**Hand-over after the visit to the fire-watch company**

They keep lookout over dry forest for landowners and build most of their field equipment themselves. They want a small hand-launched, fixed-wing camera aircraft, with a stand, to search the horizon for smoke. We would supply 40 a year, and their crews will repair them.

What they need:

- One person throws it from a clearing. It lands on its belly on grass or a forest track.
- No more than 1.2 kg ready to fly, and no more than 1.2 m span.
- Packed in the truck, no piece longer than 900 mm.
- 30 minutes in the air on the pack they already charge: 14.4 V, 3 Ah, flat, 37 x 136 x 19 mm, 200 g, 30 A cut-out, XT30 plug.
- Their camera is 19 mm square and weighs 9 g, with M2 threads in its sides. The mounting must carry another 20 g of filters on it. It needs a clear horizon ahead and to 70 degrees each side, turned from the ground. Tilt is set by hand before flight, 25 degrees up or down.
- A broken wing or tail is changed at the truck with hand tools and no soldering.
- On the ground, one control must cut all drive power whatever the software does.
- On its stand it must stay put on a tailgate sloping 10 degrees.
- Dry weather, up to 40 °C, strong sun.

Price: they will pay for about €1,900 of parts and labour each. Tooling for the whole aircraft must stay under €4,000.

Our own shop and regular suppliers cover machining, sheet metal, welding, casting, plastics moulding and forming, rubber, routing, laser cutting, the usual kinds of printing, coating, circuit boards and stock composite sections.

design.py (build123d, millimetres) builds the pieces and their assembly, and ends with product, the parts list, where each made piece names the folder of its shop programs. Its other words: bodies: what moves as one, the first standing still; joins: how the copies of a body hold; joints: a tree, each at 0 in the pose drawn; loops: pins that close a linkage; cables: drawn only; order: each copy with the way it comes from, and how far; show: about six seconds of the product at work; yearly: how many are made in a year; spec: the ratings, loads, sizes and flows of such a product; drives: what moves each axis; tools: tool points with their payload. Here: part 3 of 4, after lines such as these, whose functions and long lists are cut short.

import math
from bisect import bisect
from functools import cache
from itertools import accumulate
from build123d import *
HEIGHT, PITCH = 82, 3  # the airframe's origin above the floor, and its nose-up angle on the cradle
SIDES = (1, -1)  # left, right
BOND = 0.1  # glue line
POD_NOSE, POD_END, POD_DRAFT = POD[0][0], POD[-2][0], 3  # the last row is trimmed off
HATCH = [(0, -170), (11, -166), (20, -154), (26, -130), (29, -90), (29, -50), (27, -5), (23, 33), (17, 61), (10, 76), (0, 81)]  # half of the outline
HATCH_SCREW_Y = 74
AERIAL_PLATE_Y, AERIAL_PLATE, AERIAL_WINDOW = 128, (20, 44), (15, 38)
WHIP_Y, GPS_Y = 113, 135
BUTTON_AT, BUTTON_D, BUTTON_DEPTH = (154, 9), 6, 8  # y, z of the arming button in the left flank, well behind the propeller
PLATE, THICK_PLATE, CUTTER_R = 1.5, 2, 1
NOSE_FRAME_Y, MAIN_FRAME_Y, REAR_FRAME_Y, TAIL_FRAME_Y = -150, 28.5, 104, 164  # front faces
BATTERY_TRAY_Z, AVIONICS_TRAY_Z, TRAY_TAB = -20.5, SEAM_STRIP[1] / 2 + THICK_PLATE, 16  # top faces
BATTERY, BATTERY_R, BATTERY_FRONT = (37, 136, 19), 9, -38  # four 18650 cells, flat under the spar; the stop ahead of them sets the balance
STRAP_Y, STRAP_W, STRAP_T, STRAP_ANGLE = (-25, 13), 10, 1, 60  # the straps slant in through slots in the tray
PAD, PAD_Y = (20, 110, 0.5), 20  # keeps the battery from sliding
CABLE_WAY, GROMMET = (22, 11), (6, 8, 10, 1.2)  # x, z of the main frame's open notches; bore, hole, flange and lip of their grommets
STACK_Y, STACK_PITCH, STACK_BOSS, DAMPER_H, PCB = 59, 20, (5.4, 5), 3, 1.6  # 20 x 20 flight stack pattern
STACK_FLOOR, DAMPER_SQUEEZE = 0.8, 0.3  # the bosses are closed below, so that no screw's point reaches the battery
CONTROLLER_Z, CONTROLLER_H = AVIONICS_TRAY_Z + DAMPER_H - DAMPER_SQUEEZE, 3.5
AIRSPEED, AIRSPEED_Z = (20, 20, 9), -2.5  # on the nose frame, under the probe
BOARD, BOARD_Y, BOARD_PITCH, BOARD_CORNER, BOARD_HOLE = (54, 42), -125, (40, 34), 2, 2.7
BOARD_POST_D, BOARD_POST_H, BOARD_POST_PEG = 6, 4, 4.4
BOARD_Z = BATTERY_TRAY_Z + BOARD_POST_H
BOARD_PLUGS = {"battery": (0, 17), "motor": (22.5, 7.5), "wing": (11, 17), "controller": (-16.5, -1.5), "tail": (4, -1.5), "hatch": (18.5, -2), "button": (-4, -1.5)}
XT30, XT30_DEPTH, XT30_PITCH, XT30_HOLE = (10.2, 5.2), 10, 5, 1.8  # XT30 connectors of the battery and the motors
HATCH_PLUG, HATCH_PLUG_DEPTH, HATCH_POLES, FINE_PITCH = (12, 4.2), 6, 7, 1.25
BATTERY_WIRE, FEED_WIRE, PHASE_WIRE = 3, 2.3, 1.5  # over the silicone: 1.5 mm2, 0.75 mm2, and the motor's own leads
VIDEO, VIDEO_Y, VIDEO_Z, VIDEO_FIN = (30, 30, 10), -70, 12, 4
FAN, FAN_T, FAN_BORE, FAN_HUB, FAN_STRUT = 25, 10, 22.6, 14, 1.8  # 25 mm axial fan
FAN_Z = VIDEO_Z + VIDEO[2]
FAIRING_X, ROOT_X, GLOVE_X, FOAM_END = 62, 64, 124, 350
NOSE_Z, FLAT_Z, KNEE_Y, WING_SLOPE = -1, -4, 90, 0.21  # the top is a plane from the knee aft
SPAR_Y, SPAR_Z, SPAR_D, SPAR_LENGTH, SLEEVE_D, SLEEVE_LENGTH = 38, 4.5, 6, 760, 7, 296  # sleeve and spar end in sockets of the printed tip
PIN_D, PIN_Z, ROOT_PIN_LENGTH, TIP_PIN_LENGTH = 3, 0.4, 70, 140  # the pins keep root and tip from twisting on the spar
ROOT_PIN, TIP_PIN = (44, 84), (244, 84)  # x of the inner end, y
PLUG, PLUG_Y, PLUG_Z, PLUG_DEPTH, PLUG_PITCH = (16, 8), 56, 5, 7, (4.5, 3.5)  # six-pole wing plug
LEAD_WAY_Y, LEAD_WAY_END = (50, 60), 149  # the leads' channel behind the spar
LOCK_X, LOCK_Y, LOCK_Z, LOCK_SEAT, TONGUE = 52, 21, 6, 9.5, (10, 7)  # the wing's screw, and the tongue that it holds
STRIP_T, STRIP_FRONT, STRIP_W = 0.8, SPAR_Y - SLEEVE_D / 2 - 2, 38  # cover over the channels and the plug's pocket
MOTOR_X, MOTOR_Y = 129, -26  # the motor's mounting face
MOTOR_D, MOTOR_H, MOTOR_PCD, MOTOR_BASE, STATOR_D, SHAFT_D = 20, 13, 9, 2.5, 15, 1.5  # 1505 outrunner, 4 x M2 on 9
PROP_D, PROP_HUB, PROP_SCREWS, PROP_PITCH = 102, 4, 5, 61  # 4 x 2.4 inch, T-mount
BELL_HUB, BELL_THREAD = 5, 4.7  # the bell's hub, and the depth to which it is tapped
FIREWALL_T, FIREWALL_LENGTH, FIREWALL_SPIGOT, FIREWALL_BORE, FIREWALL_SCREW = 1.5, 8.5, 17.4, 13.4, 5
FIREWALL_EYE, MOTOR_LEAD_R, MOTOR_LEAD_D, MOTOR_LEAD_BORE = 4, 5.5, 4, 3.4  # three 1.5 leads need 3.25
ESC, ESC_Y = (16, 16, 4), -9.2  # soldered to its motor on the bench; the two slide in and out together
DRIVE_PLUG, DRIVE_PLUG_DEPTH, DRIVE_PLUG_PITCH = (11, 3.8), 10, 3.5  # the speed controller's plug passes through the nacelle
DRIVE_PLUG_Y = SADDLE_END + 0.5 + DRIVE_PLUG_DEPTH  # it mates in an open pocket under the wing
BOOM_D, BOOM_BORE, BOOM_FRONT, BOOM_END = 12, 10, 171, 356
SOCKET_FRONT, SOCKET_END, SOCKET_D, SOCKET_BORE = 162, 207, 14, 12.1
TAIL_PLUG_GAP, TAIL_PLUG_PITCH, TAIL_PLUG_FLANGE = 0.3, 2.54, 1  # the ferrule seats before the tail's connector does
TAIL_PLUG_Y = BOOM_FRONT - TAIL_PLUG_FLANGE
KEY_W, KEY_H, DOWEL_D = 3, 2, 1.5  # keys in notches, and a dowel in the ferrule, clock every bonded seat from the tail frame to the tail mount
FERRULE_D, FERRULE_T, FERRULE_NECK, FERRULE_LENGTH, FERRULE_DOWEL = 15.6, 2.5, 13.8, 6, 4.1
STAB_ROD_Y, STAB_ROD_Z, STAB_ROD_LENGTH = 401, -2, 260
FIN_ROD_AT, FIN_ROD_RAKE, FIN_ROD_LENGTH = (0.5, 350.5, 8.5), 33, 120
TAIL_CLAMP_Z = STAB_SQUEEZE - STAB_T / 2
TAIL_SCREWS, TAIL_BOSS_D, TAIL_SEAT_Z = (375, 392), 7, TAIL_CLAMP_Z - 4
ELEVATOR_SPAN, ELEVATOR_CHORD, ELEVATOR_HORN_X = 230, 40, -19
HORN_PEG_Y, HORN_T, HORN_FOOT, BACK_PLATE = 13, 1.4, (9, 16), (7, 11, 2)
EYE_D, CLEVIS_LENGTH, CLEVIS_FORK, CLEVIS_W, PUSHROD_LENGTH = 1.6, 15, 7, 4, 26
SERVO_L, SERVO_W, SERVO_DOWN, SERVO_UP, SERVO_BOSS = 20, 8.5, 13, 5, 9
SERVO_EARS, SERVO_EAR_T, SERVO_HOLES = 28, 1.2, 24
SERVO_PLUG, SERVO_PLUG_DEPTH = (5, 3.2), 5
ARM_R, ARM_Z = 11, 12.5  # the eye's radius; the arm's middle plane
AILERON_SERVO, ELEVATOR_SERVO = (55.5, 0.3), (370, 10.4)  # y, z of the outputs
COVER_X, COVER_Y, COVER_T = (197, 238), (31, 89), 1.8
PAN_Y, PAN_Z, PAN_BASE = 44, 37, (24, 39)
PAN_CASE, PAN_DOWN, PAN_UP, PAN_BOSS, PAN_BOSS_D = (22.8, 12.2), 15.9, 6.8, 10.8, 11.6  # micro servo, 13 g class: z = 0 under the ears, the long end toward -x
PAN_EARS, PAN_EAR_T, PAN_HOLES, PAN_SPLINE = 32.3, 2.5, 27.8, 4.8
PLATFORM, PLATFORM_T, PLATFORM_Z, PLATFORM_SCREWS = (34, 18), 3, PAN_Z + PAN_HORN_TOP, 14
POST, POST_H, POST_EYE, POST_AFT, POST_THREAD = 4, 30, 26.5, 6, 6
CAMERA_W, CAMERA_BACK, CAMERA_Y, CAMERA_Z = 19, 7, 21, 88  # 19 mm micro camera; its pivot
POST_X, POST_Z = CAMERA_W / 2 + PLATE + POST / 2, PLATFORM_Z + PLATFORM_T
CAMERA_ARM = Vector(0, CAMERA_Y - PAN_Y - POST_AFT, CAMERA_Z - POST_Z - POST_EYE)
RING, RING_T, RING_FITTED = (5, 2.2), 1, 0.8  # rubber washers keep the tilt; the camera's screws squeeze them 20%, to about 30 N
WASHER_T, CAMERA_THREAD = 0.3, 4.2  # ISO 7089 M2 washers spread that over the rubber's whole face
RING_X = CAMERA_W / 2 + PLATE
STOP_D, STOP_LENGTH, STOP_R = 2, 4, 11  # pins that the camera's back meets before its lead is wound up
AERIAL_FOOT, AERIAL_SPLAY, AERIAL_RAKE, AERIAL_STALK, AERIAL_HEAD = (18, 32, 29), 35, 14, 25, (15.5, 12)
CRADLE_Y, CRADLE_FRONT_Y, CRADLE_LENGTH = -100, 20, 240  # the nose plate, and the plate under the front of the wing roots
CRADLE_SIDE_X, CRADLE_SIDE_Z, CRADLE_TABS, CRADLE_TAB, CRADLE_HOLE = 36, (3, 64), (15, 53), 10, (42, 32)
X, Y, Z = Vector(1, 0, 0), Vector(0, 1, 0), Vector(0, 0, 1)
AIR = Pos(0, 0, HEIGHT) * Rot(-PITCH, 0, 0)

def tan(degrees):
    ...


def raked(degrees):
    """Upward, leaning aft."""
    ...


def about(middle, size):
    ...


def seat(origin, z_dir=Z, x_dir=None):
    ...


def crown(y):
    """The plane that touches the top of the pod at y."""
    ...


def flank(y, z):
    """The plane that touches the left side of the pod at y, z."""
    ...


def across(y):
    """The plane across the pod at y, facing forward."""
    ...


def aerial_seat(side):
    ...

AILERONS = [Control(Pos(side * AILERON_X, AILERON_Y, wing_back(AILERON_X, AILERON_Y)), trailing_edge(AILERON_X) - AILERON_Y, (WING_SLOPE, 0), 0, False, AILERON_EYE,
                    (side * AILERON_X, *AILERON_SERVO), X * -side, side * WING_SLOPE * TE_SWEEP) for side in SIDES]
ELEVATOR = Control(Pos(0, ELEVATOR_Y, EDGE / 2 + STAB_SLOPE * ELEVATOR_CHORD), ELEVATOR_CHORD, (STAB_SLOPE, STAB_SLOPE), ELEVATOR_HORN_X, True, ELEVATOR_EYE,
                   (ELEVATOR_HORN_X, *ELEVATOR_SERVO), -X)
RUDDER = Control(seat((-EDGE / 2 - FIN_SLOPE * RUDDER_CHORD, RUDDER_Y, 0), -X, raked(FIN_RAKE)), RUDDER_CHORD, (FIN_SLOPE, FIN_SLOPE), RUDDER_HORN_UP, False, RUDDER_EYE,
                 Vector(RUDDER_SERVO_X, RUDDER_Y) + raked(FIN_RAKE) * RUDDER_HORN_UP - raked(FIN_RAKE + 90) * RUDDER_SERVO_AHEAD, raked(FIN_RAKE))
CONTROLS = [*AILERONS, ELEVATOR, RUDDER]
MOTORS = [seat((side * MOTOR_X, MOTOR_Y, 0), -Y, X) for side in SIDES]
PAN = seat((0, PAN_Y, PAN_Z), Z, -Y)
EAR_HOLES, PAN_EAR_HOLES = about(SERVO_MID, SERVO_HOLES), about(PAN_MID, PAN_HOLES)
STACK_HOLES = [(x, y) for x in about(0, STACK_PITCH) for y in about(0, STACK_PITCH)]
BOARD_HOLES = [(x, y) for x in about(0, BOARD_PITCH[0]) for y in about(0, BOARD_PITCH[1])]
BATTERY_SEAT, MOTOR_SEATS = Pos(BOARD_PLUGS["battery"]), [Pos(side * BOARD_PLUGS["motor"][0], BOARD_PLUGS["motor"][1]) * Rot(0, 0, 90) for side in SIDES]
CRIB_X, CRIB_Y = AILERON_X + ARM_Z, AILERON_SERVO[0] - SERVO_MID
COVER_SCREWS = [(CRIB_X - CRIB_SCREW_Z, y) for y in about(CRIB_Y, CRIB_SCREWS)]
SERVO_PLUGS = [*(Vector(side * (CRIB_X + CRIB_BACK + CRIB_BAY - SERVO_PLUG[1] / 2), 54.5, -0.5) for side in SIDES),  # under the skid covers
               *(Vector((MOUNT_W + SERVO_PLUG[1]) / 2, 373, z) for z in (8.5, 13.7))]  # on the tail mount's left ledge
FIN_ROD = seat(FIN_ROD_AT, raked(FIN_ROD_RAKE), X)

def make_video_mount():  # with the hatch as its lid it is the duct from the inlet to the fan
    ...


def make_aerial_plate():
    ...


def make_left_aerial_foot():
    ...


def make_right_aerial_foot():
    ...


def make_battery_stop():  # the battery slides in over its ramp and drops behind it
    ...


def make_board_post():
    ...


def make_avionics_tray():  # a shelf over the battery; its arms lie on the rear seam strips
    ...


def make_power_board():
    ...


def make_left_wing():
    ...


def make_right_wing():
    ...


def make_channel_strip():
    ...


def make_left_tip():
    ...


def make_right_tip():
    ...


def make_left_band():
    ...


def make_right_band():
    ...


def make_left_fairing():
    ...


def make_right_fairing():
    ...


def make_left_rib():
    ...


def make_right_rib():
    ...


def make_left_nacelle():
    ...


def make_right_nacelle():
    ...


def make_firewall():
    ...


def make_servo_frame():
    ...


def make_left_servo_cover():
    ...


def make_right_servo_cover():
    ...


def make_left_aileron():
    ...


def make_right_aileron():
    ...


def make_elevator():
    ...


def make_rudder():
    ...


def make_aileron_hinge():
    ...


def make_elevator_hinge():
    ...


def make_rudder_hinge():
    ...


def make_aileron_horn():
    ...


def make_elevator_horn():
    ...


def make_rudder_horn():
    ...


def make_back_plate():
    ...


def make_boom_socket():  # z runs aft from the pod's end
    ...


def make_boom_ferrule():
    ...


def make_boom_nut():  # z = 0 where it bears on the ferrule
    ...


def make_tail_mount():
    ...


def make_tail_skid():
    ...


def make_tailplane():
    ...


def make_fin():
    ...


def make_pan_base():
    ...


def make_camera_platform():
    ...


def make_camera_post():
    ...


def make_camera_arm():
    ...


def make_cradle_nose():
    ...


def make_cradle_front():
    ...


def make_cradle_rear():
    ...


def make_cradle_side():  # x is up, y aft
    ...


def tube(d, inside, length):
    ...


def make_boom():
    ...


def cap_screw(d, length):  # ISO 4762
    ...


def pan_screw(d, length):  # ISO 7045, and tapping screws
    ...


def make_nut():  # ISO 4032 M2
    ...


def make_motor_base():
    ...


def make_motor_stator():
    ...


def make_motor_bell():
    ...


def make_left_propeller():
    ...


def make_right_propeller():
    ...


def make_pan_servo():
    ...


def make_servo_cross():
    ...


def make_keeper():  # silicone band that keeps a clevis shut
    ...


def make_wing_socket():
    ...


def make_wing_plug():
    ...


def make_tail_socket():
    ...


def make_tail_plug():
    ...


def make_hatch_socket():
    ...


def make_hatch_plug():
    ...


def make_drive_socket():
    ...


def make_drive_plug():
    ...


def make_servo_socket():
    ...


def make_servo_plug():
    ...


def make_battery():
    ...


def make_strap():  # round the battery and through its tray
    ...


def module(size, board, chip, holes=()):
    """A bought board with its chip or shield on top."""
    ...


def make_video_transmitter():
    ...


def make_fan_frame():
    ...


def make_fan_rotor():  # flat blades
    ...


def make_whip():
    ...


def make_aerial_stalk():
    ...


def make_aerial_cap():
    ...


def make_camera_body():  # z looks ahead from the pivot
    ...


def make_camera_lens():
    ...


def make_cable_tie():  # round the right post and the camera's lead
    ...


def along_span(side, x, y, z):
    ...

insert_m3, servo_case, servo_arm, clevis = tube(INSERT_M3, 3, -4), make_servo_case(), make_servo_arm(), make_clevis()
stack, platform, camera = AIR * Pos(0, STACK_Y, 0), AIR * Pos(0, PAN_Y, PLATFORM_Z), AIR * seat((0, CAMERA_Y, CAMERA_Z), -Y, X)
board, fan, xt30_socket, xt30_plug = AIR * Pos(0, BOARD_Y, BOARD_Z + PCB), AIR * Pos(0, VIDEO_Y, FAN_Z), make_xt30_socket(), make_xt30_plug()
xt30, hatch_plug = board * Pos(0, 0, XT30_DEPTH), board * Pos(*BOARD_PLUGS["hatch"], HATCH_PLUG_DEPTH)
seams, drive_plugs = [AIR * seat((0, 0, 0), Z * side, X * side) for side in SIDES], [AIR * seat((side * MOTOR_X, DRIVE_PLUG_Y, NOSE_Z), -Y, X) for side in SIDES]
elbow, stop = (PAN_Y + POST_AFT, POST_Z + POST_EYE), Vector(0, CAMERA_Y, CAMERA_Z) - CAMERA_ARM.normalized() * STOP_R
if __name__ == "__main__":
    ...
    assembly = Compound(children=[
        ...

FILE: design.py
        AIR * Pos(0, BATTERY_FRONT, BATTERY_TRAY_Z) * make_battery_stop(),  # Battery stop-1
        AIR * Pos(0, BATTERY_FRONT, BATTERY_TRAY_Z + PAD[2]) * make_battery(),  # Battery-1
        *[AIR * Pos(0, y, BATTERY_TRAY_Z) * make_strap() for y in STRAP_Y],  # Strap
        xt30 * BATTERY_SEAT * xt30_socket,  # Battery socket-1
        xt30 * BATTERY_SEAT * xt30_plug,  # Battery plug-1
        *[xt30 * place * xt30_socket for place in MOTOR_SEATS],  # Feed socket
        *[xt30 * place * xt30_plug for place in MOTOR_SEATS],  # Feed plug
        hatch_plug * make_hatch_socket(),  # Hatch socket-1
        hatch_plug * make_hatch_plug(),  # Hatch plug-1
        *[board * Pos(x, y, -PCB - BOARD_POST_H) * make_board_post() for x, y in BOARD_HOLES],  # Board post
        board * Pos(0, 0, -PCB) * make_power_board(),  # Power board-1
        *[board * Pos(x, y) * pan_screw(2.2, 8) for x, y in BOARD_HOLES],  # Board screw
        AIR * seat((0, NOSE_FRAME_Y + PLATE, AIRSPEED_Z), Y, X) * module(AIRSPEED, PCB, (10, 12)),  # Airspeed sensor-1
        stack * Pos(0, 0, AVIONICS_TRAY_Z) * make_avionics_tray(),  # Avionics tray-1
        *[stack * Pos(x, y, AVIONICS_TRAY_Z - DAMPER_SQUEEZE / 2) * tube(5, 2.3, DAMPER_H) for x, y in STACK_HOLES],  # Damper
        stack * Pos(0, 0, CONTROLLER_Z) * module((27, 27, CONTROLLER_H), PCB, (13, 22), STACK_HOLES),  # Flight controller-1
        *[stack * Pos(x, y, CONTROLLER_Z + PCB) * pan_screw(2.2, 8) for x, y in STACK_HOLES],  # Stack screw
        stack * Pos(0, 0, CONTROLLER_Z + CONTROLLER_H) * module((11, 18, 3), 1, (8, 12)),  # Receiver-1
        AIR * crown(AERIAL_PLATE_Y).location * make_aerial_plate(),  # Aerial plate-1
        AIR * crown(AERIAL_PLATE_Y).location * Pos(0, GPS_Y - AERIAL_PLATE_Y, -2.5) * Rot(0, 180, 0) * module((12, 17, 5.5), 4, (10, 10)),  # Satellite receiver-1
        AIR * Pos(0, WHIP_Y, 0) * make_whip(),  # Whip aerial-1
        AIR * make_left_fairing(),  # Left root fairing-1
        AIR * make_right_fairing(),  # Right root fairing-1
        *[along_span(side, FAIRING_X, PLUG_Y, PLUG_Z) * make_wing_socket() for side in SIDES],  # Wing socket
        along_span(1, -SPAR_LENGTH / 2, SPAR_Y, SPAR_Z) * tube(SPAR_D, SPAR_D - 2, SPAR_LENGTH),  # Spar-1
        AIR * make_left_wing(),  # Left wing-1
        AIR * make_right_wing(),  # Right wing-1
        AIR * make_left_rib(),  # Left root rib-1
        AIR * make_right_rib(),  # Right root rib-1
        *[AIR * Pos(side * LOCK_X, LOCK_Y, LOCK_Z) * insert_m3 for side in SIDES],  # Wing insert
        *[AIR * Pos(side * LOCK_X, LOCK_Y, LOCK_SEAT) * cap_screw(3, 8) for side in SIDES],  # Wing screw
        *[along_span(side, FAIRING_X, PLUG_Y, PLUG_Z) * make_wing_plug() for side in SIDES],  # Wing plug
        *[along_span(side, ROOT_X, SPAR_Y, SPAR_Z) * tube(SLEEVE_D, SPAR_D + BOND, SLEEVE_LENGTH) for side in SIDES],  # Spar sleeve
        *[along_span(side, *ROOT_PIN, PIN_Z) * tube(PIN_D, 0, ROOT_PIN_LENGTH) for side in SIDES],  # Root pin
        *[along_span(side, *TIP_PIN, PIN_Z) * tube(PIN_D, 0, TIP_PIN_LENGTH) for side in SIDES],  # Tip pin
        *[AIR * seat((side * ROOT_X, SPAR_Y, FLAT_Z + STRIP_T / 2), Z * side, X * side) * make_channel_strip() for side in SIDES],  # Channel strip
        AIR * make_left_tip(),  # Left wing tip-1
        AIR * make_right_tip(),  # Right wing tip-1
        AIR * make_left_band(),  # Left tip band-1
        AIR * make_right_band(),  # Right tip band-1
        AIR * make_left_nacelle(),  # Left nacelle-1
        AIR * make_right_nacelle(),  # Right nacelle-1
        *[AIR * Pos(side * MOTOR_X, ESC_Y, -ESC[2] / 2) * module(ESC, PCB, (13, 10)) for side in SIDES],  # Speed controller
        *[place * make_drive_socket() for place in drive_plugs],  # Drive socket
        *[place * make_drive_plug() for place in drive_plugs],  # Drive plug
        *[AIR * motor * make_firewall() for motor in MOTORS],  # Firewall
        *[AIR * motor * seat((side * MOTOR_D / 2, 0, -FIREWALL_SCREW), X * side) * pan_screw(2, 4) for motor in MOTORS for side in SIDES],  # Firewall screw
        *[AIR * motor * Rot(0, 0, 45) * Pos(MOTOR_LEAD_R, 0) * tube(MOTOR_LEAD_D, MOTOR_LEAD_BORE, -4) for motor in MOTORS],  # Grommet
        *[AIR * motor * make_motor_base() for motor in MOTORS],  # Motor base
        *[AIR * motor * make_motor_stator() for motor in MOTORS],  # Motor stator
        *[AIR * motor * make_motor_bell() for motor in MOTORS],  # Motor bell
        *[AIR * motor * Rot(0, 0, 90 * k) * seat((MOTOR_PCD / 2, 0, -FIREWALL_T), -Z) * cap_screw(2, 4) for motor in MOTORS for k in range(4)],  # Motor screw
        AIR * MOTORS[0] * Pos(0, 0, MOTOR_H) * make_left_propeller(),  # Left propeller-1
        AIR * MOTORS[1] * Pos(0, 0, MOTOR_H) * make_right_propeller(),  # Right propeller-1
        *[AIR * motor * Pos(x, 0, MOTOR_H + PROP_HUB) * cap_screw(2, 8) for motor in MOTORS for x in about(0, PROP_SCREWS)],  # Propeller screw
        *[AIR * seat((side * CRIB_X, CRIB_Y, AILERON_SERVO[1]), X * -side, Y) * make_servo_frame() for side in SIDES],  # Servo frame
        AIR * make_left_servo_cover(),  # Left skid cover-1
        AIR * make_right_servo_cover(),  # Right skid cover-1
        *[AIR * seat((side * x, y, FLAT_Z - COVER_T), -Z) * pan_screw(1.7, 6) for side in SIDES for x, y in COVER_SCREWS],  # Cover screw
        AIR * make_left_aileron(),  # Left aileron-1
        AIR * make_right_aileron(),  # Right aileron-1
        *[AIR * control.tape * make_aileron_hinge() for control in AILERONS],  # Aileron tape
        AIR * seat(Y * POD_END, Y, X) * make_boom_socket(),  # Boom socket-1
        AIR * seat(Y * SOCKET_END, Y, X) * make_boom_ferrule(),  # Boom ferrule-1
        AIR * seat(Y * (SOCKET_END + FERRULE_T), Y, X) * make_boom_nut(),  # Boom nut-1
        AIR * seat(Y * BOOM_FRONT, Y, X) * make_boom(),  # Boom-1
        along_span(1, BOND - FERRULE_NECK / 2, SOCKET_END + FERRULE_DOWEL, 0) * tube(DOWEL_D, 0, 4),  # Ferrule dowel-1
        AIR * seat(Y * (TAIL_PLUG_Y - TAIL_PLUG_GAP), Y, X) * make_tail_socket(),  # Tail socket-1
        AIR * seat(Y * TAIL_PLUG_Y, Y, X) * make_tail_plug(),  # Tail plug-1
        AIR * make_tail_mount(),  # Tail mount-1
        *[AIR * seat((0, y, TAIL_CLAMP_Z), -Z) * insert_m3 for y in TAIL_SCREWS],  # Tail insert
        AIR * make_tailplane(),  # Tailplane-1
        along_span(1, -STAB_ROD_LENGTH / 2, STAB_ROD_Y, STAB_ROD_Z) * tube(PIN_D, 0, STAB_ROD_LENGTH),  # Tailplane spar-1
        AIR * make_tail_skid(),  # Tail skid-1
        *[AIR * seat((0, y, TAIL_SEAT_Z), -Z) * cap_screw(3, 8) for y in TAIL_SCREWS],  # Tail screw
        AIR * ELEVATOR.horn * make_elevator(),  # Elevator-1
        AIR * ELEVATOR.tape * make_elevator_hinge(),  # Elevator tape-1
        AIR * make_fin(),  # Fin-1
        AIR * FIN_ROD * tube(PIN_D, 0, FIN_ROD_LENGTH),  # Fin spar-1
        AIR * RUDDER.horn * make_rudder(),  # Rudder-1
        AIR * RUDDER.tape * make_rudder_hinge(),  # Rudder tape-1
        *[AIR * control.servo * servo_case for control in CONTROLS],  # Servo case
        *[AIR * ELEVATOR.servo * Pos(x, 0, SERVO_EAR_T) * pan_screw(1.7, 5) for x in EAR_HOLES],  # Servo screw
        *[AIR * control.arm * servo_arm for control in CONTROLS],  # Servo arm
        *[AIR * seat(place, Y, Z) * make_servo_socket() for place in SERVO_PLUGS],  # Servo socket
        *[AIR * seat(place, Y, Z) * make_servo_plug() for place in SERVO_PLUGS],  # Servo plug
        *[AIR * control.horn * make_aileron_horn() for control in AILERONS],  # Aileron horn
        AIR * ELEVATOR.horn * make_elevator_horn(),  # Elevator horn-1
        AIR * RUDDER.horn * make_rudder_horn(),  # Rudder horn-1
        *[AIR * control.back_plate * make_back_plate() for control in CONTROLS],  # Back plate
        *[AIR * control.back_plate * Pos(0, 0, BACK_PLATE[2]) * pan_screw(1.7, 6) for control in CONTROLS],  # Horn screw
        *[AIR * control.rod * tube(2, 0, -PUSHROD_LENGTH) for control in CONTROLS],  # Pushrod
        *[AIR * place * clevis for control in CONTROLS for place in control.clevises],  # Clevis
        *[AIR * control.clevises[1] * make_keeper() for control in CONTROLS],  # Keeper
        AIR * make_video_mount(),  # Transmitter mount-1

        fan * make_fan_frame(),  # Fan frame-1
        fan * make_fan_rotor(),  # Fan rotor-1
        AIR * Pos(0, VIDEO_Y, VIDEO_Z) * make_video_transmitter(),  # Video transmitter-1
        *[AIR * seat((x, VIDEO_Y + y, VIDEO_Z), -Z) * pan_screw(2.2, 25) for x, y in STACK_HOLES],  # Transmitter screw
        AIR * aerial_seat(1) * make_left_aerial_foot(),  # Left aerial boss-1
        AIR * aerial_seat(-1) * make_right_aerial_foot(),  # Right aerial boss-1
        *[AIR * aerial_seat(side) * make_aerial_stalk() for side in SIDES],  # Video aerial
        *[AIR * aerial_seat(side) * Pos(0, 0, AERIAL_STALK) * make_aerial_cap() for side in SIDES],  # Aerial cap
        AIR * make_pan_base(),  # Pan base-1
        AIR * PAN * make_pan_servo(),  # Pan servo case-1
        *[AIR * PAN * Pos(x, 0, PAN_EAR_T) * pan_screw(1.7, 6) for x in PAN_EAR_HOLES],  # Pan servo screw
        AIR * PAN * make_servo_cross(),  # Servo cross-1
        platform * make_camera_platform(),  # Camera platform-1
        *[platform * Pos(x, 0, PLATFORM_T) * pan_screw(1.7, 6) for x in about(0, PLATFORM_SCREWS)],  # Platform screw
        *[platform * Pos(side * POST_X, POST_AFT, PLATFORM_T) * make_camera_post() for side in SIDES],  # Camera post
        *[platform * seat((side * POST_X, POST_AFT, 0), -Z) * pan_screw(2, 8) for side in SIDES],  # Post screw
        *[AIR * seat((side * (CAMERA_W + PLATE) / 2, *elbow), X, CAMERA_ARM) * make_camera_arm() for side in SIDES],  # Camera arm
        *[along_span(side, POST_X + POST / 2, *elbow) * pan_screw(2, 8) for side in SIDES],  # Arm screw
        *[along_span(-side, -CAMERA_W / 2, *elbow) * make_nut() for side in SIDES],  # Arm nut
        camera * make_camera_body(),  # Camera body-1
        camera * make_camera_lens(),  # Camera lens-1
        *[along_span(side, CAMERA_W / 2 + PLATE, stop.Y, stop.Z) * tube(STOP_D, 0, -STOP_LENGTH) for side in SIDES],  # Tilt stop
        *[along_span(side, RING_X + (RING_FITTED - RING_T) / 2, CAMERA_Y, CAMERA_Z) * tube(*RING, RING_T) for side in SIDES],  # Friction ring
        *[along_span(side, RING_X + RING_FITTED, CAMERA_Y, CAMERA_Z) * tube(*RING, WASHER_T) for side in SIDES],  # Camera washer
        *[along_span(side, RING_X + RING_FITTED + WASHER_T, CAMERA_Y, CAMERA_Z) * pan_screw(2, 6) for side in SIDES],  # Camera screw
        platform * Pos(-POST_X, POST_AFT, PLATFORM_T + 8) * make_cable_tie(),  # Cable tie-1
        across(CRADLE_Y + THICK_PLATE).location * make_cradle_nose(),  # Cradle nose-1
        across(CRADLE_FRONT_Y + THICK_PLATE).location * make_cradle_front(),  # Cradle front-1
        across(CRADLE_Y + CRADLE_LENGTH).location * make_cradle_rear(),  # Cradle rear-1
        *[seat((side * CRADLE_SIDE_X, CRADLE_Y, 0), -X, Z) * make_cradle_side() for side in SIDES],  # Cradle side
    ])


# ---------------------------------------------------------------- product

def at(*point):
    """An airframe point in floor coordinates."""
    return [round(v, 3) for v in (AIR * Pos(Vector(*point))).position]


def way(*direction):
    return [round(v, 6) for v in Vector(*direction).rotate(Axis.X, -PITCH)]


def copies(name, *numbers):
    return [f"{name}-{n}" for n in numbers]


def made(material, finish, *names, **more):
    return {name: {"folder": name.lower().replace(" ", "_"), "material": material, "finish": finish, **more} for name in names}


def bought(name, material, finish, grams, **more):
    return {"bought": name, "material": material, "finish": finish, "grams": grams, **more}


def standard(size, *names, **more):
    return {name: {"bought": size, **more} for name in names}


def m2(start, end):
    return {"male": False, "d": 2, "pitch": 0.4, "from": list(start), "to": list(end)}


LACQUER, CARBON, BLACK, GREY, FOAM = "#26241f paint", "#26241f plastic", "black plastic", "#6c6a6c plastic", "#8f8a84 plastic"
MOTOR = "brushless outrunner motor 1505, 2650 KV, 16.8 V 10 A, shaft 1.5"
SERVO = "hobby servo sub-micro 6 g, digital, metal gears, 5 V 0.5 A, 0.11 N m"
PAN_SERVO = "hobby servo micro 13 g, metal gears, 5 V 0.8 A, 0.18 N m"
CAMERA, AERIAL = "digital video camera, 19 mm micro, 5 V 1 W", "5.8 GHz circular aerial with clear cap"
PIECES = {
    **made("PC", LACQUER, "Lower shell", "Upper shell", "Hatch"),
    **made("phenolic laminate", CARBON, "Nose bulkhead", "Main bulkhead", "Rear bulkhead", "Tail bulkhead", "Battery tray", "Camera platform", "Camera arm",
           "Cradle nose", "Cradle front", "Cradle rear", "Cradle side"),
    **made("foam", FOAM, "Left wing", "Right wing", "Tailplane", "Fin", "Left aileron", "Right aileron", "Elevator", "Rudder"),  # routed from EPP sheet of 60 g/l
    **made("ASA", GREY, "Left wing tip", "Right wing tip", "Left nacelle", "Right nacelle"),
    **made("ASA", BLACK, "Seam strip", "Inlet duct", "Hatch tongue", "Hatch ledge", "Nose skid", "Probe sleeve", "Avionics tray", "Aerial plate", "Left root fairing",
           "Right root fairing", "Left root rib", "Right root rib", "Servo frame", "Left skid cover", "Right skid cover", "Tail mount", "Tail skid",
           "Transmitter mount", "Left aerial boss", "Right aerial boss", "Pan base", "Nose seam strip", "Rear seam strip", "Tail seam strip", "Battery stop", "Board post"),
    **made("resin", "white plastic", "Aileron horn", "Elevator horn", "Rudder horn", "Back plate"),
    **made("PET", FOAM, "Aileron tape", "Elevator tape", "Rudder tape", flexible=True),
    **made("PET", BLACK, "Channel strip"),
    **made("aluminium 6061-T6", "black anodised", "Boom socket", "Boom ferrule", "Firewall", "Camera post"),
    **made("aluminium 6061-T6", "red anodised", "Boom nut"),
    **made("FR4", "green plastic", "Power board"),
    "Spar": bought("carbon fibre tube 6 x 4 x 760", "carbon fibre", CARBON, 18),
    "Spar sleeve": bought("carbon fibre tube 7 x 6.1 x 296", "carbon fibre", CARBON, 4.2),
    "Boom": bought("carbon fibre tube 12 x 10 x 185, cut and notched to order", "carbon fibre", CARBON, 10),
    "Root pin": bought("carbon fibre rod 3 x 70", "carbon fibre", CARBON, 0.8),
    "Tip pin": bought("carbon fibre rod 3 x 140", "carbon fibre", CARBON, 1.5),
    "Tilt stop": bought("carbon fibre rod 2 x 4", "carbon fibre", CARBON, 0.02),
    "Tailplane spar": bought("carbon fibre rod 3 x 260", "carbon fibre", CARBON, 2.8),
    "Fin spar": bought("carbon fibre rod 3 x 120", "carbon fibre", CARBON, 1.3),
    "Motor base": bought(MOTOR, "aluminium 7075", "black anodised", 2, threads=[m2(v, v + Z * MOTOR_BASE) for v in (u * MOTOR_PCD / 2 for u in (X, Y, -X, -Y))]),
    "Motor stator": bought(MOTOR, "copper on silicon steel", "copper", 6),
    "Motor bell": bought(MOTOR, "aluminium and steel", "#3f7f88 paint", 6, threads=[m2((x, 0, MOTOR_H), (x, 0, MOTOR_H - BELL_THREAD)) for x in about(0, PROP_SCREWS)]),
    "Left propeller": bought("propeller 4 x 2.4 inch, two blades, T-mount, CCW", "PC", "clear", 1.4),
    "Right propeller": bought("propeller 4 x 2.4 inch, two blades, T-mount, CW", "PC", "clear", 1.4),
    "Speed controller": bought("brushless speed controller 16.8 V 20 A, 16 x 16", "FR4", BLACK, 3),
    "Servo case": bought(SERVO, "pa6, glass-filled", BLACK, 5.5),
    "Servo arm": bought(SERVO, "pom", "white plastic", 0.5),
    "Pan servo case": bought(PAN_SERVO, "pa6, glass-filled", BLACK, 12.7),
    "Servo cross": bought(PAN_SERVO, "pom", "white plastic", 1.1),
    "Clevis": bought("nylon snap clevis M2, pin 1.5", "PA6", "white plastic", 0.2, flexible=True, threads=[m2(X * CLEVIS_LENGTH, X * CLEVIS_FORK)]),
    "Keeper": bought("silicone clevis keeper", "silicone", "red rubber", 0.04),
    "Battery": bought("lithium-ion battery pack 4S1P 18650, flat, 14.4 V 3 Ah 30 A, with protection and thermistor", "lithium cells", "blue plastic", 200),
    "Damper": bought("silicone damping sleeve 5 x 2.3 x 3", "silicone", "blue rubber", 0.06),
    "Grommet": bought("silicone grommet sleeve 4 x 3.4 x 4", "silicone", "black rubber", 0.02),
    **{name: bought("push button switch 6 mm, latching, 30 V 100 mA", "PA6", BLACK, grams) for name, grams in (("Arming switch", 0.5), ("Arming button", 0.1))},
    "Strap": bought("hook and loop strap 10 x 180", "fabric", "black fabric", 1.5),
    "Battery socket": bought("XT30 board connector, male, 30 A", "PA6", "yellow plastic", 1),
    "Battery plug": bought("XT30 connector, female, 30 A", "PA6", "yellow plastic", 1),
    "Feed socket": bought("XT30 board connector, female, 30 A", "PA6", "yellow plastic", 1),
    "Feed plug": bought("XT30 connector, male, 30 A", "PA6", "yellow plastic", 1),
    "Battery pad": bought("non-slip silicone pad 20 x 110 x 0.5, self-adhesive", "silicone", "black rubber", 1.3),
    "Bulkhead grommet": bought("open rubber grommet, bore 6, hole 8, panel 1.5", "rubber", "black rubber", 0.2),
    **{f"Hatch {half}": bought(f"seven-pole wire-to-board connector {half}, pitch 1.25, keyed, 1 A", "PA6", "white plastic", 0.3) for half in ("socket", "plug")},
    **{f"Servo {half}": bought(f"three-pole wire-to-wire connector {half}, pitch 1.25, keyed, 1 A", "PA6", BLACK, 0.1) for half in ("socket", "plug")},
    **{f"Drive {half}": bought(f"three-pole flat connector {half}, 2 mm contacts, keyed, 15 A", "PA6", BLACK, 0.8) for half in ("socket", "plug")},
    **{f"Tail {half}": bought(f"six-pole round connector {half}, 3 A", "PA6", BLACK, 1) for half in ("socket", "plug")},
    "Wing socket": bought("six-pole wing connector socket 15 A", "PA6", "green plastic", 1.5),
    "Wing plug": bought("six-pole wing connector plug 15 A", "PA6", "green plastic", 1.5),
    "Flight controller": bought("flight controller module with gyros and barometer, 20 x 20 holes, 16.8 V 1 W", "FR4", BLACK, 7),
    "Receiver": bought("868 MHz control and telemetry radio module 5 V 0.5 W", "FR4", BLACK, 1.5),
    "Satellite receiver": bought("satellite receiver module with patch aerial, 12 x 17, 5 V 0.2 W", "FR4", "#c8b48c plastic", 2.6),
    "Airspeed sensor": bought("differential pressure sensor module, I2C, 5 V", "FR4", "blue plastic", 3.5),
    "Video transmitter": bought("5.8 GHz digital video transmitter module, 20 x 20 holes, 16.8 V 5 W", "aluminium", "grey anodised", 19),
    **{name: bought("axial fan 25 x 25 x 10, 5 V 0.6 W, 4 m3/h", "pbt, glass-filled", BLACK, grams) for name, grams in (("Fan frame", 4.6), ("Fan rotor", 3.2))},
    **{f"{hand} tip band": bought("clear adhesive tape 19 mm", "PET", "#7e7a78 plastic", 0.5, flexible=True) for hand in ("Left", "Right")},
    "Pitot probe": bought("pitot-static tube 4 x 150, with hub", "aluminium", "aluminium", 4),
    "Whip aerial": bought("868 MHz whip aerial 70 mm", "ABS", BLACK, 2),
    "Video aerial": bought(AERIAL, "brass", "#4a443c paint", 2.5),
    "Aerial cap": bought(AERIAL, "PC", "clear", 1),
    "Camera body": bought(CAMERA, "aluminium", "aluminium", 5, threads=[m2(X * side * CAMERA_W / 2, X * side * (CAMERA_W / 2 - CAMERA_THREAD)) for side in SIDES]),
    "Camera lens": bought(CAMERA, "ABS", "#2c2a2c plastic", 4),
    "Friction ring": bought("nitrile rubber washer 5 x 2.2 x 1, 70 Shore A", "rubber", "black rubber", 0.02),
    "Cable tie": bought("cable tie 2 x 80, nylon", "PA6", BLACK, 0.1, flexible=True),
    **standard("ROD M2x26", "Pushrod"),
    **standard("INSERT M2x4", "Hatch insert"),
    **standard("INSERT M3x4", "Wing insert", "Tail insert"),
    **standard("ISO4762 M3x8", "Wing screw", "Tail screw"),
    **standard("ISO4762 M2x4", "Motor screw"),
    **standard("ISO4762 M2x8", "Propeller screw", finish="copper"),
    **standard("ISO7045 M2x4", "Firewall screw"),
    **standard("ISO7045 M2x6", "Camera screw", finish="copper"),
    **standard("ISO7089 M2", "Camera washer", finish="copper"),
    **standard("ISO2338 1.5x4", "Ferrule dowel"),
    **standard("ISO7045 M2x5", "Hatch screw"),
    **standard("ISO7045 M2x8", "Post screw"),
    **standard("ISO7045 M2x8", "Arm screw", finish="copper"),
    **standard("ISO4032 M2", "Arm nut"),
    **standard("TAPPING 1.7x5", "Servo screw"),
    **standard("TAPPING 1.7x6", "Cover screw", "Horn screw", "Pan servo screw", "Platform screw"),
    **standard("TAPPING 2.2x8", "Board screw", "Stack screw"),
    **standard("TAPPING 2.2x25", "Transmitter screw"),
}

HANDS = [(1, 1, "Left"), (2, -1, "Right")]  # copy number, side, name
# joint, surface, tape, horn, range (positive lifts the trailing edge toward the taped face)
SURFACES = [("left aileron", "Left aileron-1", "Aileron tape-1", "Aileron horn-1", [-15, 20]), ("right aileron", "Right aileron-1", "Aileron tape-2", "Aileron horn-2", [-15, 20]),
            ("elevator", "Elevator-1", "Elevator tape-1", "Elevator horn-1", [-20, 20]), ("rudder", "Rudder-1", "Rudder tape-1", "Rudder horn-1", [-25, 25])]
SERVO_TORQUE, SERVO_SPEED = 0.11, 500  # N m at stall, degrees a second
PAN_TORQUE, PAN_SPEED = 0.18, 600
BULKHEADS = ["Nose bulkhead-1", "Main bulkhead-1", "Rear bulkhead-1", "Tail bulkhead-1"]
SEAM_STRIPS = [copy for name in ("Nose seam strip", "Seam strip", "Rear seam strip", "Tail seam strip") for copy in copies(name, 1, 2)]
BOARD_SOCKETS, BOARD_POSTS = ["Battery socket-1", "Feed socket-1", "Feed socket-2", "Hatch socket-1"], copies("Board post", 1, 2, 3, 4)


def glued(piece, *others):
    return [[other, piece, "glue"] for other in others]


bodies, joints, loops, drives = {"airframe": ["Lower shell-1"]}, [], [], []
joins = [
    *glued("Lower shell-1", "Upper shell-1", *BULKHEADS, "Battery tray-1", "Boom socket-1", "Nose skid-1", *SEAM_STRIPS, "Left root fairing-1", "Right root fairing-1"),
    *glued("Upper shell-1", *BULKHEADS, "Boom socket-1", "Hatch ledge-1", "Probe sleeve-1", "Aerial plate-1", "Left root fairing-1", "Right root fairing-1",
           *SEAM_STRIPS, "Arming switch-1", "Avionics tray-1"),
    *glued("Battery tray-1", *BULKHEADS[:2], *BOARD_POSTS, "Battery stop-1", "Battery pad-1"), *glued("Avionics tray-1", "Rear bulkhead-1"),
    *glued("Boom socket-1", "Tail bulkhead-1", "Tail socket-1"), *glued("Probe sleeve-1", "Pitot probe-1"), *glued("Aerial plate-1", "Whip aerial-1"),
    *glued("Nose bulkhead-1", "Airspeed sensor-1"), *glued("Flight controller-1", "Receiver-1"), *glued("Aerial plate-1", "Satellite receiver-1"),  # tape that peels off
    *glued("Hatch-1", "Inlet duct-1", "Hatch tongue-1", "Transmitter mount-1", "Pan base-1", "Left aerial boss-1", "Right aerial boss-1"),
    *glued("Boom-1", "Boom ferrule-1", "Tail mount-1", "Tail plug-1", "Ferrule dowel-1"), *glued("Tail mount-1", "Fin spar-1", "Fin-1", *copies("Servo socket", 3, 4)),
    *glued("Fin-1", "Fin spar-1", "Servo case-4", "Rudder tape-1"), *glued("Tailplane-1", "Tailplane spar-1", "Elevator tape-1"),
    *glued("Cradle nose-1", "Cradle side-1", "Cradle side-2"), *glued("Cradle front-1", "Cradle side-1", "Cradle side-2"), *glued("Cradle rear-1", "Cradle side-1", "Cradle side-2"),
    *[[f"{hand} root fairing-1", plate, "rests"] for _, _, hand in HANDS for plate in ("Cradle front-1", "Cradle rear-1")],
    ["Hatch insert-1", "Hatch ledge-1", "press"], ["Tail insert-1", "Tail mount-1", "press"], ["Tail insert-2", "Tail mount-1", "press"],  # knurled and melted in
    *[[socket, "Power board-1", "solder"] for socket in BOARD_SOCKETS],
    *[[f"{kind} plug-{n + 1}", f"{kind} socket-{n + 1}", "press"]  # held by their sprung contacts, and pulled out by hand
      for kind, count in (("Battery", 1), ("Hatch", 1), ("Feed", 2), ("Drive", 2), ("Servo", 4)) for n in range(count)],
    ["Cable tie-1", "Camera post-2", "tie"],
    *[[strap, held, "tie"] for strap in copies("Strap", 1, 2) for held in ("Battery-1", "Battery tray-1")],  # hook and loop, opened to change the battery
]
for n, side, hand in HANDS:
    name = f"{hand.lower()} propeller"
    joins += [*glued(f"{hand} wing-1", f"{hand} root rib-1", f"{hand} wing tip-1", f"{hand} nacelle-1", f"Spar sleeve-{n}", f"Root pin-{n}", f"Channel strip-{n}",
                     f"Servo frame-{n}", f"Aileron tape-{n}", f"Tip pin-{n}", f"{hand} tip band-1", f"Drive socket-{n}", f"Servo socket-{n}"),
              *glued(f"{hand} wing tip-1", f"Tip pin-{n}", f"Spar sleeve-{n}", f"{hand} tip band-1"), *glued(f"{hand} root rib-1", f"Wing plug-{n}", f"Root pin-{n}"),
              *glued(f"{hand} root fairing-1", f"Wing socket-{n}"),
              *glued(f"{hand} aerial boss-1", f"Video aerial-{n}"), *glued(f"Firewall-{n}", f"Grommet-{n}"), *glued(f"Camera arm-{n}", f"Tilt stop-{n}"),
              [f"Wing insert-{n}", f"{hand} root rib-1", "press"]]  # knurled and melted in
    joins += [*glued("Camera body-1", f"Camera screw-{n}"), *glued(f"Camera post-{n}", f"Post screw-{n}"), *glued(f"Arm nut-{n}", f"Arm screw-{n}"),
              *glued(f"Motor base-{n}", *copies("Motor screw", *range(4 * n - 3, 4 * n + 1))), *glued(f"Firewall-{n}", *copies("Firewall screw", 2 * n - 1, 2 * n)),
              *glued(f"Motor bell-{n}", *copies("Propeller screw", 2 * n - 1, 2 * n))]  # removable thread lock, of a kind that spares plastics
    bodies[name] = [f"Motor bell-{n}", f"{hand} propeller-1", *copies("Propeller screw", 2 * n - 1, 2 * n)]
    joints.append({"name": name, "type": "hinge", "on": "airframe", "moves": name, "at": at(side * MOTOR_X, MOTOR_Y - MOTOR_H / 2, 0), "axis": way(Y * -side)})
    drives.append({"joint": name, "by": [f"Motor stator-{n}", f"Motor bell-{n}"], "rated": 0.022, "peak": 0.033, "speed": 168000})
for n, (control, (name, flap, tape, lever, throw)) in enumerate(zip(CONTROLS, SURFACES), 1):
    axis, hinge_at = way(control.hinge_axis), (control.hinge * Pos(control.peg.position.X, 0, 0)).position
    ratio = (control.horn_eye - hinge_at).length / ARM_R
    bodies |= {name: [flap, lever, f"Back plate-{n}", f"Horn screw-{n}"], f"{name} arm": [f"Servo arm-{n}"],
               f"{name} rod": [f"Pushrod-{n}", f"Keeper-{n}", *copies("Clevis", 2 * n - 1, 2 * n)]}
    joints += [{"name": name, "type": "hinge", "on": "airframe", "moves": name, "at": at(hinge_at), "axis": axis, "range": throw, "flexes": tape},
               {"name": f"{name} arm", "type": "hinge", "on": "airframe", "moves": f"{name} arm", "at": at(control.hub), "axis": axis},
               {"name": f"{name} rod", "type": "hinge", "on": f"{name} arm", "moves": f"{name} rod", "at": at(control.arm_eye), "axis": axis}]
    loops.append({"between": [f"{name} rod", name], "at": at(control.horn_eye), "axis": axis})
    joins += [*glued(flap, tape, lever), *glued(f"Pushrod-{n}", f"Clevis-{2 * n - 1}"),  # the other clevis is unclipped from the horn and turned to trim the surface
              [f"Keeper-{n}", f"Clevis-{2 * n}", "press"]]  # stretched over it
    drives.append({"joint": name, "by": [f"Servo case-{n}", f"Servo arm-{n}"], "rated": round(SERVO_TORQUE * ratio / 3, 3), "peak": round(SERVO_TORQUE * ratio, 2), "speed": round(SERVO_SPEED / ratio)})
bodies |= {"camera mast": ["Servo cross-1", "Camera platform-1", "Cable tie-1",
                           *(c for name in ("Platform screw", "Camera post", "Post screw", "Camera arm", "Arm screw", "Arm nut", "Tilt stop") for c in copies(name, 1, 2))],
           "camera": ["Camera body-1", "Camera lens-1", *(c for name in ("Camera screw", "Camera washer", "Friction ring") for c in copies(name, 1, 2))], "fan": ["Fan rotor-1"]}
joints += [{"name": "fan", "type": "hinge", "on": "airframe", "moves": "fan", "at": at(0, VIDEO_Y, FAN_Z + FAN_T / 2), "axis": way(Z)},
           {"name": "pan", "type": "hinge", "on": "airframe", "moves": "camera mast", "at": at(0, PAN_Y, PAN_Z + PAN_BOSS), "axis": way(Z), "range": [-80, 80]},
           # Set by hand between its stops; positive looks down. The arms also pivot on the posts when their screws are slackened
           {"name": "tilt", "type": "hinge", "on": "camera mast", "moves": "camera", "at": at(0, CAMERA_Y, CAMERA_Z), "axis": way(X), "range": [-56, 30], "holds_by": ["Friction ring-1", "Camera arm-1"]}]
drives.append({"joint": "pan", "by": ["Pan servo case-1", "Servo cross-1"], "rated": round(PAN_TORQUE / 3, 3), "peak": PAN_TORQUE, "speed": PAN_SPEED})


def put(names, side=None, travel=30):
    step = {"put": [names] if isinstance(names, str) else names}
    return step if side is None else step | {"from": way(side), "travel": travel}


def thread_in(name, *moves):
    return {"put": [name], "path": [way(move) for move in moves]}


def group(name, *steps):
    return {"group": name, "steps": list(steps)}


def control_steps(n):
    """The surface gets its horn, is taped on, and is linked to its servo."""
    control, (name, flap, tape, lever, _) = CONTROLS[n - 1], SURFACES[n - 1]
    return [group(name, put(flap), put(lever, Plane(control.horn).z_dir),
                  *(put(f"{piece}-{n}", Plane(control.back_plate).z_dir) for piece in ("Back plate", "Horn screw"))),
            put(f"@{name}", Plane(control.hinge).y_dir, 70), put(tape, Plane(control.tape).z_dir, 20) if control is not ELEVATOR else thread_in(tape, Z * 0.8, X * 300),
            group(f"{name} rod", put(f"Pushrod-{n}"), put(f"Clevis-{2 * n - 1}", -control.way), put(f"Clevis-{2 * n}", control.way), put(f"Keeper-{n}", control.way)),
            put(f"@{name} rod", control.out, 20)]


def wing_steps(n, side, hand):
    out, pair = X * side, (2 * n - 1, 2 * n)
    return [group(f"{hand} wing", put(f"{hand} wing-1"), put([f"Spar sleeve-{n}", f"Root pin-{n}", f"Tip pin-{n}", f"Servo frame-{n}"], -Z),
                  group(f"{hand} rib", put(f"{hand} root rib-1"), put(f"Wing insert-{n}", Z), put(f"Wing plug-{n}", out)), put(f"@{hand} rib", -out, 40),
                  put([f"Drive socket-{n}", f"Servo socket-{n}"], -Z), put(f"Channel strip-{n}", -Z),
                  put(f"{hand} wing tip-1", out, 50), {"put": [f"{hand} tip band-1"], "in_place": "wound"}, put(f"{hand} nacelle-1", -Y, 50),
                  group(f"{hand} motor", put(f"Firewall-{n}"), put(f"Grommet-{n}", Y), put([f"Motor base-{n}", f"Motor stator-{n}", f"Motor bell-{n}"], -Y),
                        put(copies("Motor screw", *range(4 * n - 3, 4 * n + 1)), Y), put(f"Speed controller-{n}", Y)),
                  put([f"Drive plug-{n}", f"@{hand} motor"], -Y, 70), put(f"Firewall screw-{pair[0]}", X), put(f"Firewall screw-{pair[1]}", -X),
                  put([f"Servo case-{n}", f"Servo arm-{n}"], -Z), thread_in(f"Servo plug-{n}", Y * 6, Z * -20), put(f"{hand} skid cover-1", -Z),
                  put(copies("Cover screw", *pair), -Z), *control_steps(n)),
            put(f"@{hand} wing", out, 340), put(f"Wing screw-{n}", Z)]


hatch_normal = crown(HATCH_SCREW_Y).z_dir
BATTERY_TILT = 1.8  # lifts its front over the stop
order = [
    put("Cradle nose-1"), {"put": copies("Cradle side", 1, 2), "from": [0, 1, 0], "travel": 20}, {"put": ["Cradle rear-1"], "from": [0, 1, 0], "travel": 20},
    {"put": ["Cradle front-1"], "from": [0, 0, 1], "travel": 60},
    group("aircraft",
          put("Lower shell-1"), put("Nose skid-1", -Z), put(SEAM_STRIPS, Z),
          group("frames", put("Main bulkhead-1"), put("Battery tray-1", Z, 60), put("Nose bulkhead-1", -Y), put(copies("Bulkhead grommet", 1, 2), -Y, 10),
                put([*BOARD_POSTS, "Battery stop-1", "Battery pad-1"], Z, 70), put("Airspeed sensor-1", Y)),  # the open straps are fed through the tray's slots here
          put("@frames", Z, 60), group("shelf", put("Rear bulkhead-1"), put("Avionics tray-1", -Y)), put("@shelf", Z, 60),
          group("socket", put("Boom socket-1"), put("Tail bulkhead-1", -Y), put("Tail socket-1", -Y)), put("@socket", Z),
          group("upper shell", put("Upper shell-1"), put("Hatch ledge-1", -Z, 40), put("Hatch insert-1", hatch_normal), thread_in("Probe sleeve-1", Y * 10, Z * -30),
                put(["Arming switch-1", "Arming button-1"], flank(*BUTTON_AT).z_dir)),
          put("@upper shell", Z, 60), thread_in("Pitot probe-1", Y * 150, Z * 60),
          group("aerial plate", put("Aerial plate-1"), put("Satellite receiver-1", -Z), put("Whip aerial-1", Z)), put("@aerial plate", Z),
          *(step for n, side, hand in HANDS for step in (put(f"{hand} root fairing-1", X * side), put(f"Wing socket-{n}", X * side))),
          group("board", put("Power board-1"), put(BOARD_SOCKETS, Z)), thread_in("@board", Z * 2, Y * 45, Z * 70),
          put([*copies("Board screw", 1, 2, 3, 4), *copies("Damper", 1, 2, 3, 4)], Z, 60), put(copies("Feed plug", 1, 2), Z, 60),
          thread_in("Flight controller-1", Z, Y * -50, Z * 60), put(copies("Stack screw", 1, 2, 3, 4), Z, 60), put("Receiver-1", Z, 50),
          group("tail", put("Tail mount-1"), put(copies("Tail insert", 1, 2), -Z), put(["Servo case-3", "Servo arm-3"], -X), put(copies("Servo screw", 1, 2), -X),
                group("boom", put("Boom-1"), put("Boom ferrule-1", -Y, 60), put("Ferrule dowel-1", -X), put("Tail plug-1", -Y), put("Boom nut-1", Y, 160)),
                put("@boom", -Y), *(step for n in (3, 4) for step in (put(f"Servo socket-{n}", X), put(f"Servo plug-{n}", Y))),
                group("tailplane", put("Tailplane-1"), put("Tailplane spar-1", -Z), *control_steps(3)[:3]), put("@tailplane", -Z, 40),
                put("Tail skid-1", -Z), put(copies("Tail screw", 1, 2), -Z), put("Fin spar-1", raked(FIN_ROD_RAKE)), thread_in("Fin-1", X * -8, Z * 130),
                put(["Servo case-4", "Servo arm-4"], X), *control_steps(3)[3:], *control_steps(4)),
          put("@tail", Y, 60), put("Spar-1", X, 450),
          *(step for hand in HANDS for step in wing_steps(*hand)),
          put(["Left propeller-1", "Right propeller-1"], -Y), put(copies("Propeller screw", 1, 2, 3, 4), -Y),
          thread_in("Battery-1", raked(BATTERY_TILT - 90) * 65, Z * 70) | {"turn": {"at": at(0, BATTERY_FRONT + BATTERY[1], BATTERY_TRAY_Z), "axis": way(-X), "angle": BATTERY_TILT}},
          {"put": copies("Strap", 1, 2), "in_place": "tied"}, put(["Hatch plug-1", "Battery plug-1"], Z, 70),
          group("hatch", put("Hatch-1"), put(["Inlet duct-1", "Hatch tongue-1"], -Z), put("Transmitter mount-1", -Z), put(["Fan frame-1", "Fan rotor-1"], -Z),
                put("Video transmitter-1", -Z), put(copies("Transmitter screw", 1, 2, 3, 4), -Z), put("Pan base-1", Z),
                put(["Pan servo case-1", "Servo cross-1"], Z), put(copies("Pan servo screw", 1, 2), Z),
                *(put(name, Plane(aerial_seat(side)).z_dir) for n, side, hand in HANDS for name in (f"{hand} aerial boss-1", [f"Video aerial-{n}", f"Aerial cap-{n}"])),
                group("mast", put("Camera platform-1"), put(copies("Camera post", 1, 2), Z), put(copies("Post screw", 1, 2), -Z)),
                put("@mast", Z), put(copies("Platform screw", 1, 2), Z, 40),
                *(step for n, side, _ in HANDS for step in (put(f"Camera arm-{n}", -Y), put(f"Arm screw-{n}", X * side), put([f"Arm nut-{n}", f"Tilt stop-{n}"], X * -side, 6))),
                put(["Camera body-1", "Camera lens-1"], -Y),
                *(put(f"{name}-{n}", X * side) for n, side, _ in HANDS for name in ("Friction ring", "Camera washer", "Camera screw")), {"put": ["Cable tie-1"], "in_place": "tied"}),
          thread_in("@hatch", (0, 9, 3), Z * 60) | {"turn": {"at": at(crown(HATCH[0][1]).origin), "axis": way(X), "angle": 20}},
          put("Hatch screw-1", hatch_normal)),
    {"put": ["@aircraft"], "from": [0, 0, 1], "travel": 60},
]


SERVO_CORES, DATA_CORES, PHASES = "brown red orange", "black red white yellow", "black black black"


def lead(d, colours, *points, on=()):
    """A cable through airframe points, with a core of diameter d for each colour; on names the bodies that carry the last points."""
    corners, colours = [Vector(p) for p in points], colours.split()
    points = corners[:1]
    for a, b in zip(corners, corners[1:]):  # long runs lie straight
        count = 1 if on else math.ceil((b - a).length / 20)
        points += [a + (b - a) * (k + 1) / count for k in range(count)]
    owners = ["airframe"] * (len(points) - len(on)) + list(on)
    legs = [(b - a).normalized() for a, b in zip(points, points[1:])]
    ways = [(a + b).normalized() for a, b in zip(legs[:1] + legs, legs + legs[-1:])]
    asides = list(accumulate(ways, lambda aside, w: (aside - w * aside.dot(w)).normalized(), initial=Plane(points[0], z_dir=ways[0]).x_dir))[1:]
    spread = d / 2 / math.sin(math.pi / len(colours)) if colours[1:] else 0
    return [{"d": d, "finish": f"{colour} rubber",
             "through": [[owner, at(p + aside.rotate(Axis((0, 0, 0), w), 360 * k / len(colours)) * spread), way(w)] for owner, p, w, aside in zip(owners, points, ways, asides)]}
            for k, colour in enumerate(colours)]


def wire(d, colour, *corners):
    """A heavy wire or a hose in straight runs, joined by bends of just over three diameters' radius."""
    corners = [Vector(p) for p in corners]
    through = [(corners[0], corners[1] - corners[0])]
    for a, b, c in zip(corners, corners[1:], corners[2:]):
        back, on = (a - b).normalized(), (c - b).normalized()
        reach = 3.1 * d / tan(back.get_angle(on) / 2)
        through += [(b + back * reach, -back), (b + on * reach, on)]
    through.append((corners[-1], corners[-1] - corners[-2]))
    return [{"d": d, "finish": f"{colour} rubber", "through": [["airframe", at(p), way(w.normalized())] for p, w in through]}]


def on_board(name, x=0.0, y=0.0, z=0.0):
    """A point at one of the power board's sockets."""
    return Vector(*BOARD_PLUGS[name]) + Vector(x, BOARD_Y + y, BOARD_Z + PCB + z)


def along_flank(side, tier):
    """Aft beside the battery, through the main frame's grommet and over the spar. tier: -1, 0 or 1, from the lowest."""
    x, z = CABLE_WAY[0] + (1.1 if tier else 1.7), CABLE_WAY[1] + 1.9 * tier
    return [(side * 26, -98, 6 + 4 * tier), (side * 25, -20, z), *((side * x, y, z) for y in (MAIN_FRAME_Y - 12, MAIN_FRAME_Y - 3, MAIN_FRAME_Y + 4, SPAR_Y + 3))]


def servo_ends(n):
    """Where the leads enter a servo's socket and its plug."""
    return SERVO_PLUGS[n] - Y * PLUG_DEPTH, SERVO_PLUGS[n] + Y * SERVO_PLUG_DEPTH


def wing_leads(side):
    def run(kind, d, colours, *points):
        return kind(d, colours, *[(side * x, y, z) for x, y, z in points])

    socket, plug, servo, (low, high) = FAIRING_X - PLUG_DEPTH, FAIRING_X + PLUG_DEPTH, CRIB_X + SERVO_DOWN, about(PLUG_Z, PLUG_PITCH[1])
    eye, (drive_plug, drive_socket), (servo_socket, servo_plug) = side * MOTOR_LEAD_R / math.sqrt(2), about(DRIVE_PLUG_Y, 2 * DRIVE_PLUG_DEPTH), servo_ends(0)
    leads = [run(lead, 0.6, DATA_CORES, on_board("wing"), on_board("wing", 1, 0, 8), (21, -105, -2), *along_flank(1, -1), (25, 49, 8), (31, 52.2, 5.5), (38, 50, 7), (44, 51.5, 8),
                 (50, PLUG_Y - 0.5, high), (socket, PLUG_Y, high)),
             run(lead, 0.6, SERVO_CORES, (plug, PLUG_Y + PLUG_PITCH[0], PLUG_Z), (75, 60, 4), (83, 58.8, NOSE_Z), (90, 58.8, NOSE_Z), (LEAD_WAY_END - 14, 58.6, NOSE_Z),
                 (LEAD_WAY_END - 8, 56, NOSE_Z), (LEAD_WAY_END - 3, 47, NOSE_Z), (LEAD_WAY_END - 2, 41, NOSE_Z), (LEAD_WAY_END + 4, SPAR_Y, NOSE_Z), (servo, SPAR_Y, NOSE_Z),
                 servo_socket - Y * 5.5, servo_socket),
             run(lead, 0.6, SERVO_CORES, servo_plug, servo_plug + Y * 7.5, (servo + 4.8, 70, 0), (servo + 3.3, 67, 0), (servo + 3, CRIB_Y + 1, 0.3), (servo, CRIB_Y, 0.3)),
             run(lead, PHASE_WIRE, PHASES, (MOTOR_X + eye, -6, 3.2), *((MOTOR_X + eye, y, abs(eye)) for y in (-12, -17, MOTOR_Y - 3)))]
    for k, colour in enumerate(("black", "red")):
        pole, way_x, way_z = PLUG_Y + (k - 1) * PLUG_PITCH[0], CABLE_WAY[0] - 0.8, about(CABLE_WAY[1], FEED_WIRE + BOND)[k]
        feed = on_board("motor", 0, (0.5 - k) * XT30_PITCH, 2 * XT30_DEPTH)
        leads.append(run(wire, FEED_WIRE, colour, feed, feed + Z * (8 + 3 * k), (way_x, 0, way_z), (way_x, 54.5 + 3 * k, way_z), (socket - 4, pole, low), (socket, pole, low)))
    for k, (d, colour, pole, z) in enumerate(((FEED_WIRE, "black", PLUG_Y - PLUG_PITCH[0], low), (FEED_WIRE, "red", PLUG_Y, low), (1, "white", PLUG_Y, high))):
        x, y = MOTOR_X + (k - 1) * DRIVE_PLUG_PITCH, LEAD_WAY_Y[0] + 2 + 2.5 * k
        leads += [run(wire, d, colour, (plug, pole, z), (plug + 3, pole, z), (ROOT_X + 19, y, NOSE_Z), (x, y, NOSE_Z), (x, drive_socket, NOSE_Z)),
                  run(wire, d, colour, (x, drive_plug, NOSE_Z), (x, ESC_Y + ESC[1] / 2, NOSE_Z))]
    return leads


def hatch_lead(d, colours, poles, lane, *points):
    """Each core from its pole of the hatch plug, with slack enough to lift the hatch clear and reach the plug."""
    xs = [(pole - (HATCH_POLES + 1) / 2) * FINE_PITCH for pole in poles]
    loop = [(x + lane * dx, y + lane * dy, z) for x, y, z, dx, dy in ((14, -135, 18, 0.8, -0.5), (3, -141, 25, 0, -0.8), (-10, -134, 27, -0.6, -0.5), (-14, -115, 26, -0.8, 0))]
    cores = lead(d, colours, on_board("hatch", sum(xs) / len(xs), -1, 20), *loop, *points)
    for core, x in zip(cores, xs):
        core["through"].insert(0, ["airframe", at(on_board("hatch", x, 0, 2 * HATCH_PLUG_DEPTH)), way(Z)])
    return cores


# Rails. 14.4 V, 22 A peak: battery with its own 30 A cut-out, 1.5 mm2 leads, XT30 J1 and the shunt.
#   Motors, 10 A each: transistor Q1 or Q2, 15 A fuse F2 or F3, XT30 J2 or J3, 0.75 mm2 through wing plug and drive plug to the 20 A speed controller.
#   Stop: the latching arming button (J9) holds both transistors on. Released, or with its lead broken, it cuts both motors whatever the software does.
#   The servos stay live, so that the aircraft can glide down.
#   Flight controller, 0.2 A: 1 A fuse F4 and J4. Hatch, 0.8 A: 1 A fuse F1, then J8 to the video transmitter (0.4 A), and the converter U3.
# 5 V, 3 A: the converter U1 feeds only the four flight servos (0.5 A each at stall): J5 and J6 ailerons, J7 and the tail plug elevator and rudder.
# 5 V, 2 A: the converter U3 feeds the pan servo (0.8 A at stall) and the fan (0.12 A) through J8, so a short under the hatch leaves the flight controls alive.
# 5 V, 1 A: the flight controller's own regulator feeds receiver, satellite receiver and airspeed sensor. The transmitter feeds the camera through its coaxial lead.
# Signals: two throttles, five servo pulses, the current reading, the state of the motor supply and the video's flight data pass between controller and board through J4.
# Hatch plug J8: 1 pan pulse, 2 and 3 plus and minus of pan servo and fan, 4 and 5 plus and minus of the video transmitter, 6 and 7 its flight data.
FC_TOP, VIDEO_FRONT, VIDEO_REAR, VIDEO_PORT = CONTROLLER_Z + PCB, *about(VIDEO_Y, VIDEO[1]), VIDEO_Z + 3
PROBE_SEAT, TAIL_LOOM_Y = NOSE_FRAME_Y + PLATE, TAIL_PLUG_Y + PLUG_DEPTH
leads = [
    *wing_leads(1), *wing_leads(-1),
    *(wire(BATTERY_WIRE, colour, (x, BATTERY_FRONT, -9), (x, -66, -9), on_board("battery", x, 15, 30), on_board("battery", x, 0, 30), on_board("battery", x, 0, 2 * XT30_DEPTH))
      for colour, x in zip(("black", "red"), about(0, XT30_PITCH))),
    lead(0.8, DATA_CORES, on_board("controller"), on_board("controller", 0, 2, 12), (-17.5, -109, 3), *along_flank(-1, 0), (-24, 47, 16), (-17, 52, 18), (-12, 55, 15),
         (-11, 55, FC_TOP)),
    lead(0.6, "black yellow", on_board("button"), on_board("button", 2, 2, 14), (14, -110, 7), (22, -104, 8), *along_flank(1, 1), (21, 50, 18), (13, 70, 17),
         (3, 100, 15), (3, 112, 13), (3.5, 140, 3), flank(*BUTTON_AT).offset(-BUTTON_DEPTH).origin),
    lead(0.6, DATA_CORES, on_board("tail"), on_board("tail", 1, 2, 10), (16, -110, 2), *along_flank(1, 0), (23.5, 50, 15), (17, 70, 14), (6, 100, 12), (6, 110, 11), (1, 135, 0),
         (0, 150, 0), (0, SOCKET_FRONT - TAIL_PLUG_FLANGE, 0)),  # to the tail socket
    lead(0.6, SERVO_CORES, (0, TAIL_LOOM_Y, -0.7), (0, BOOM_END - 2, -0.7), (3, 360, 2), (8, 360.5, 8.5), (12, 361, 9), servo_ends(2)[0] - Y * 2, servo_ends(2)[0]),  # elevator
    lead(0.6, SERVO_CORES, servo_ends(2)[1], servo_ends(2)[1] + Y * 3.5, (10.5, 384, 10), (ELEVATOR_HORN_X + ARM_Z + SERVO_DOWN, 384, ELEVATOR_SERVO[1])),
    lead(0.6, SERVO_CORES, (0, TAIL_LOOM_Y, 0.7), (0, BOOM_END - 2, 1), (2.2, 358.8, 4), (7, 359, 11), (12, 359.5, 11.7), servo_ends(3)[0] - Y * 2, servo_ends(3)[0]),  # rudder
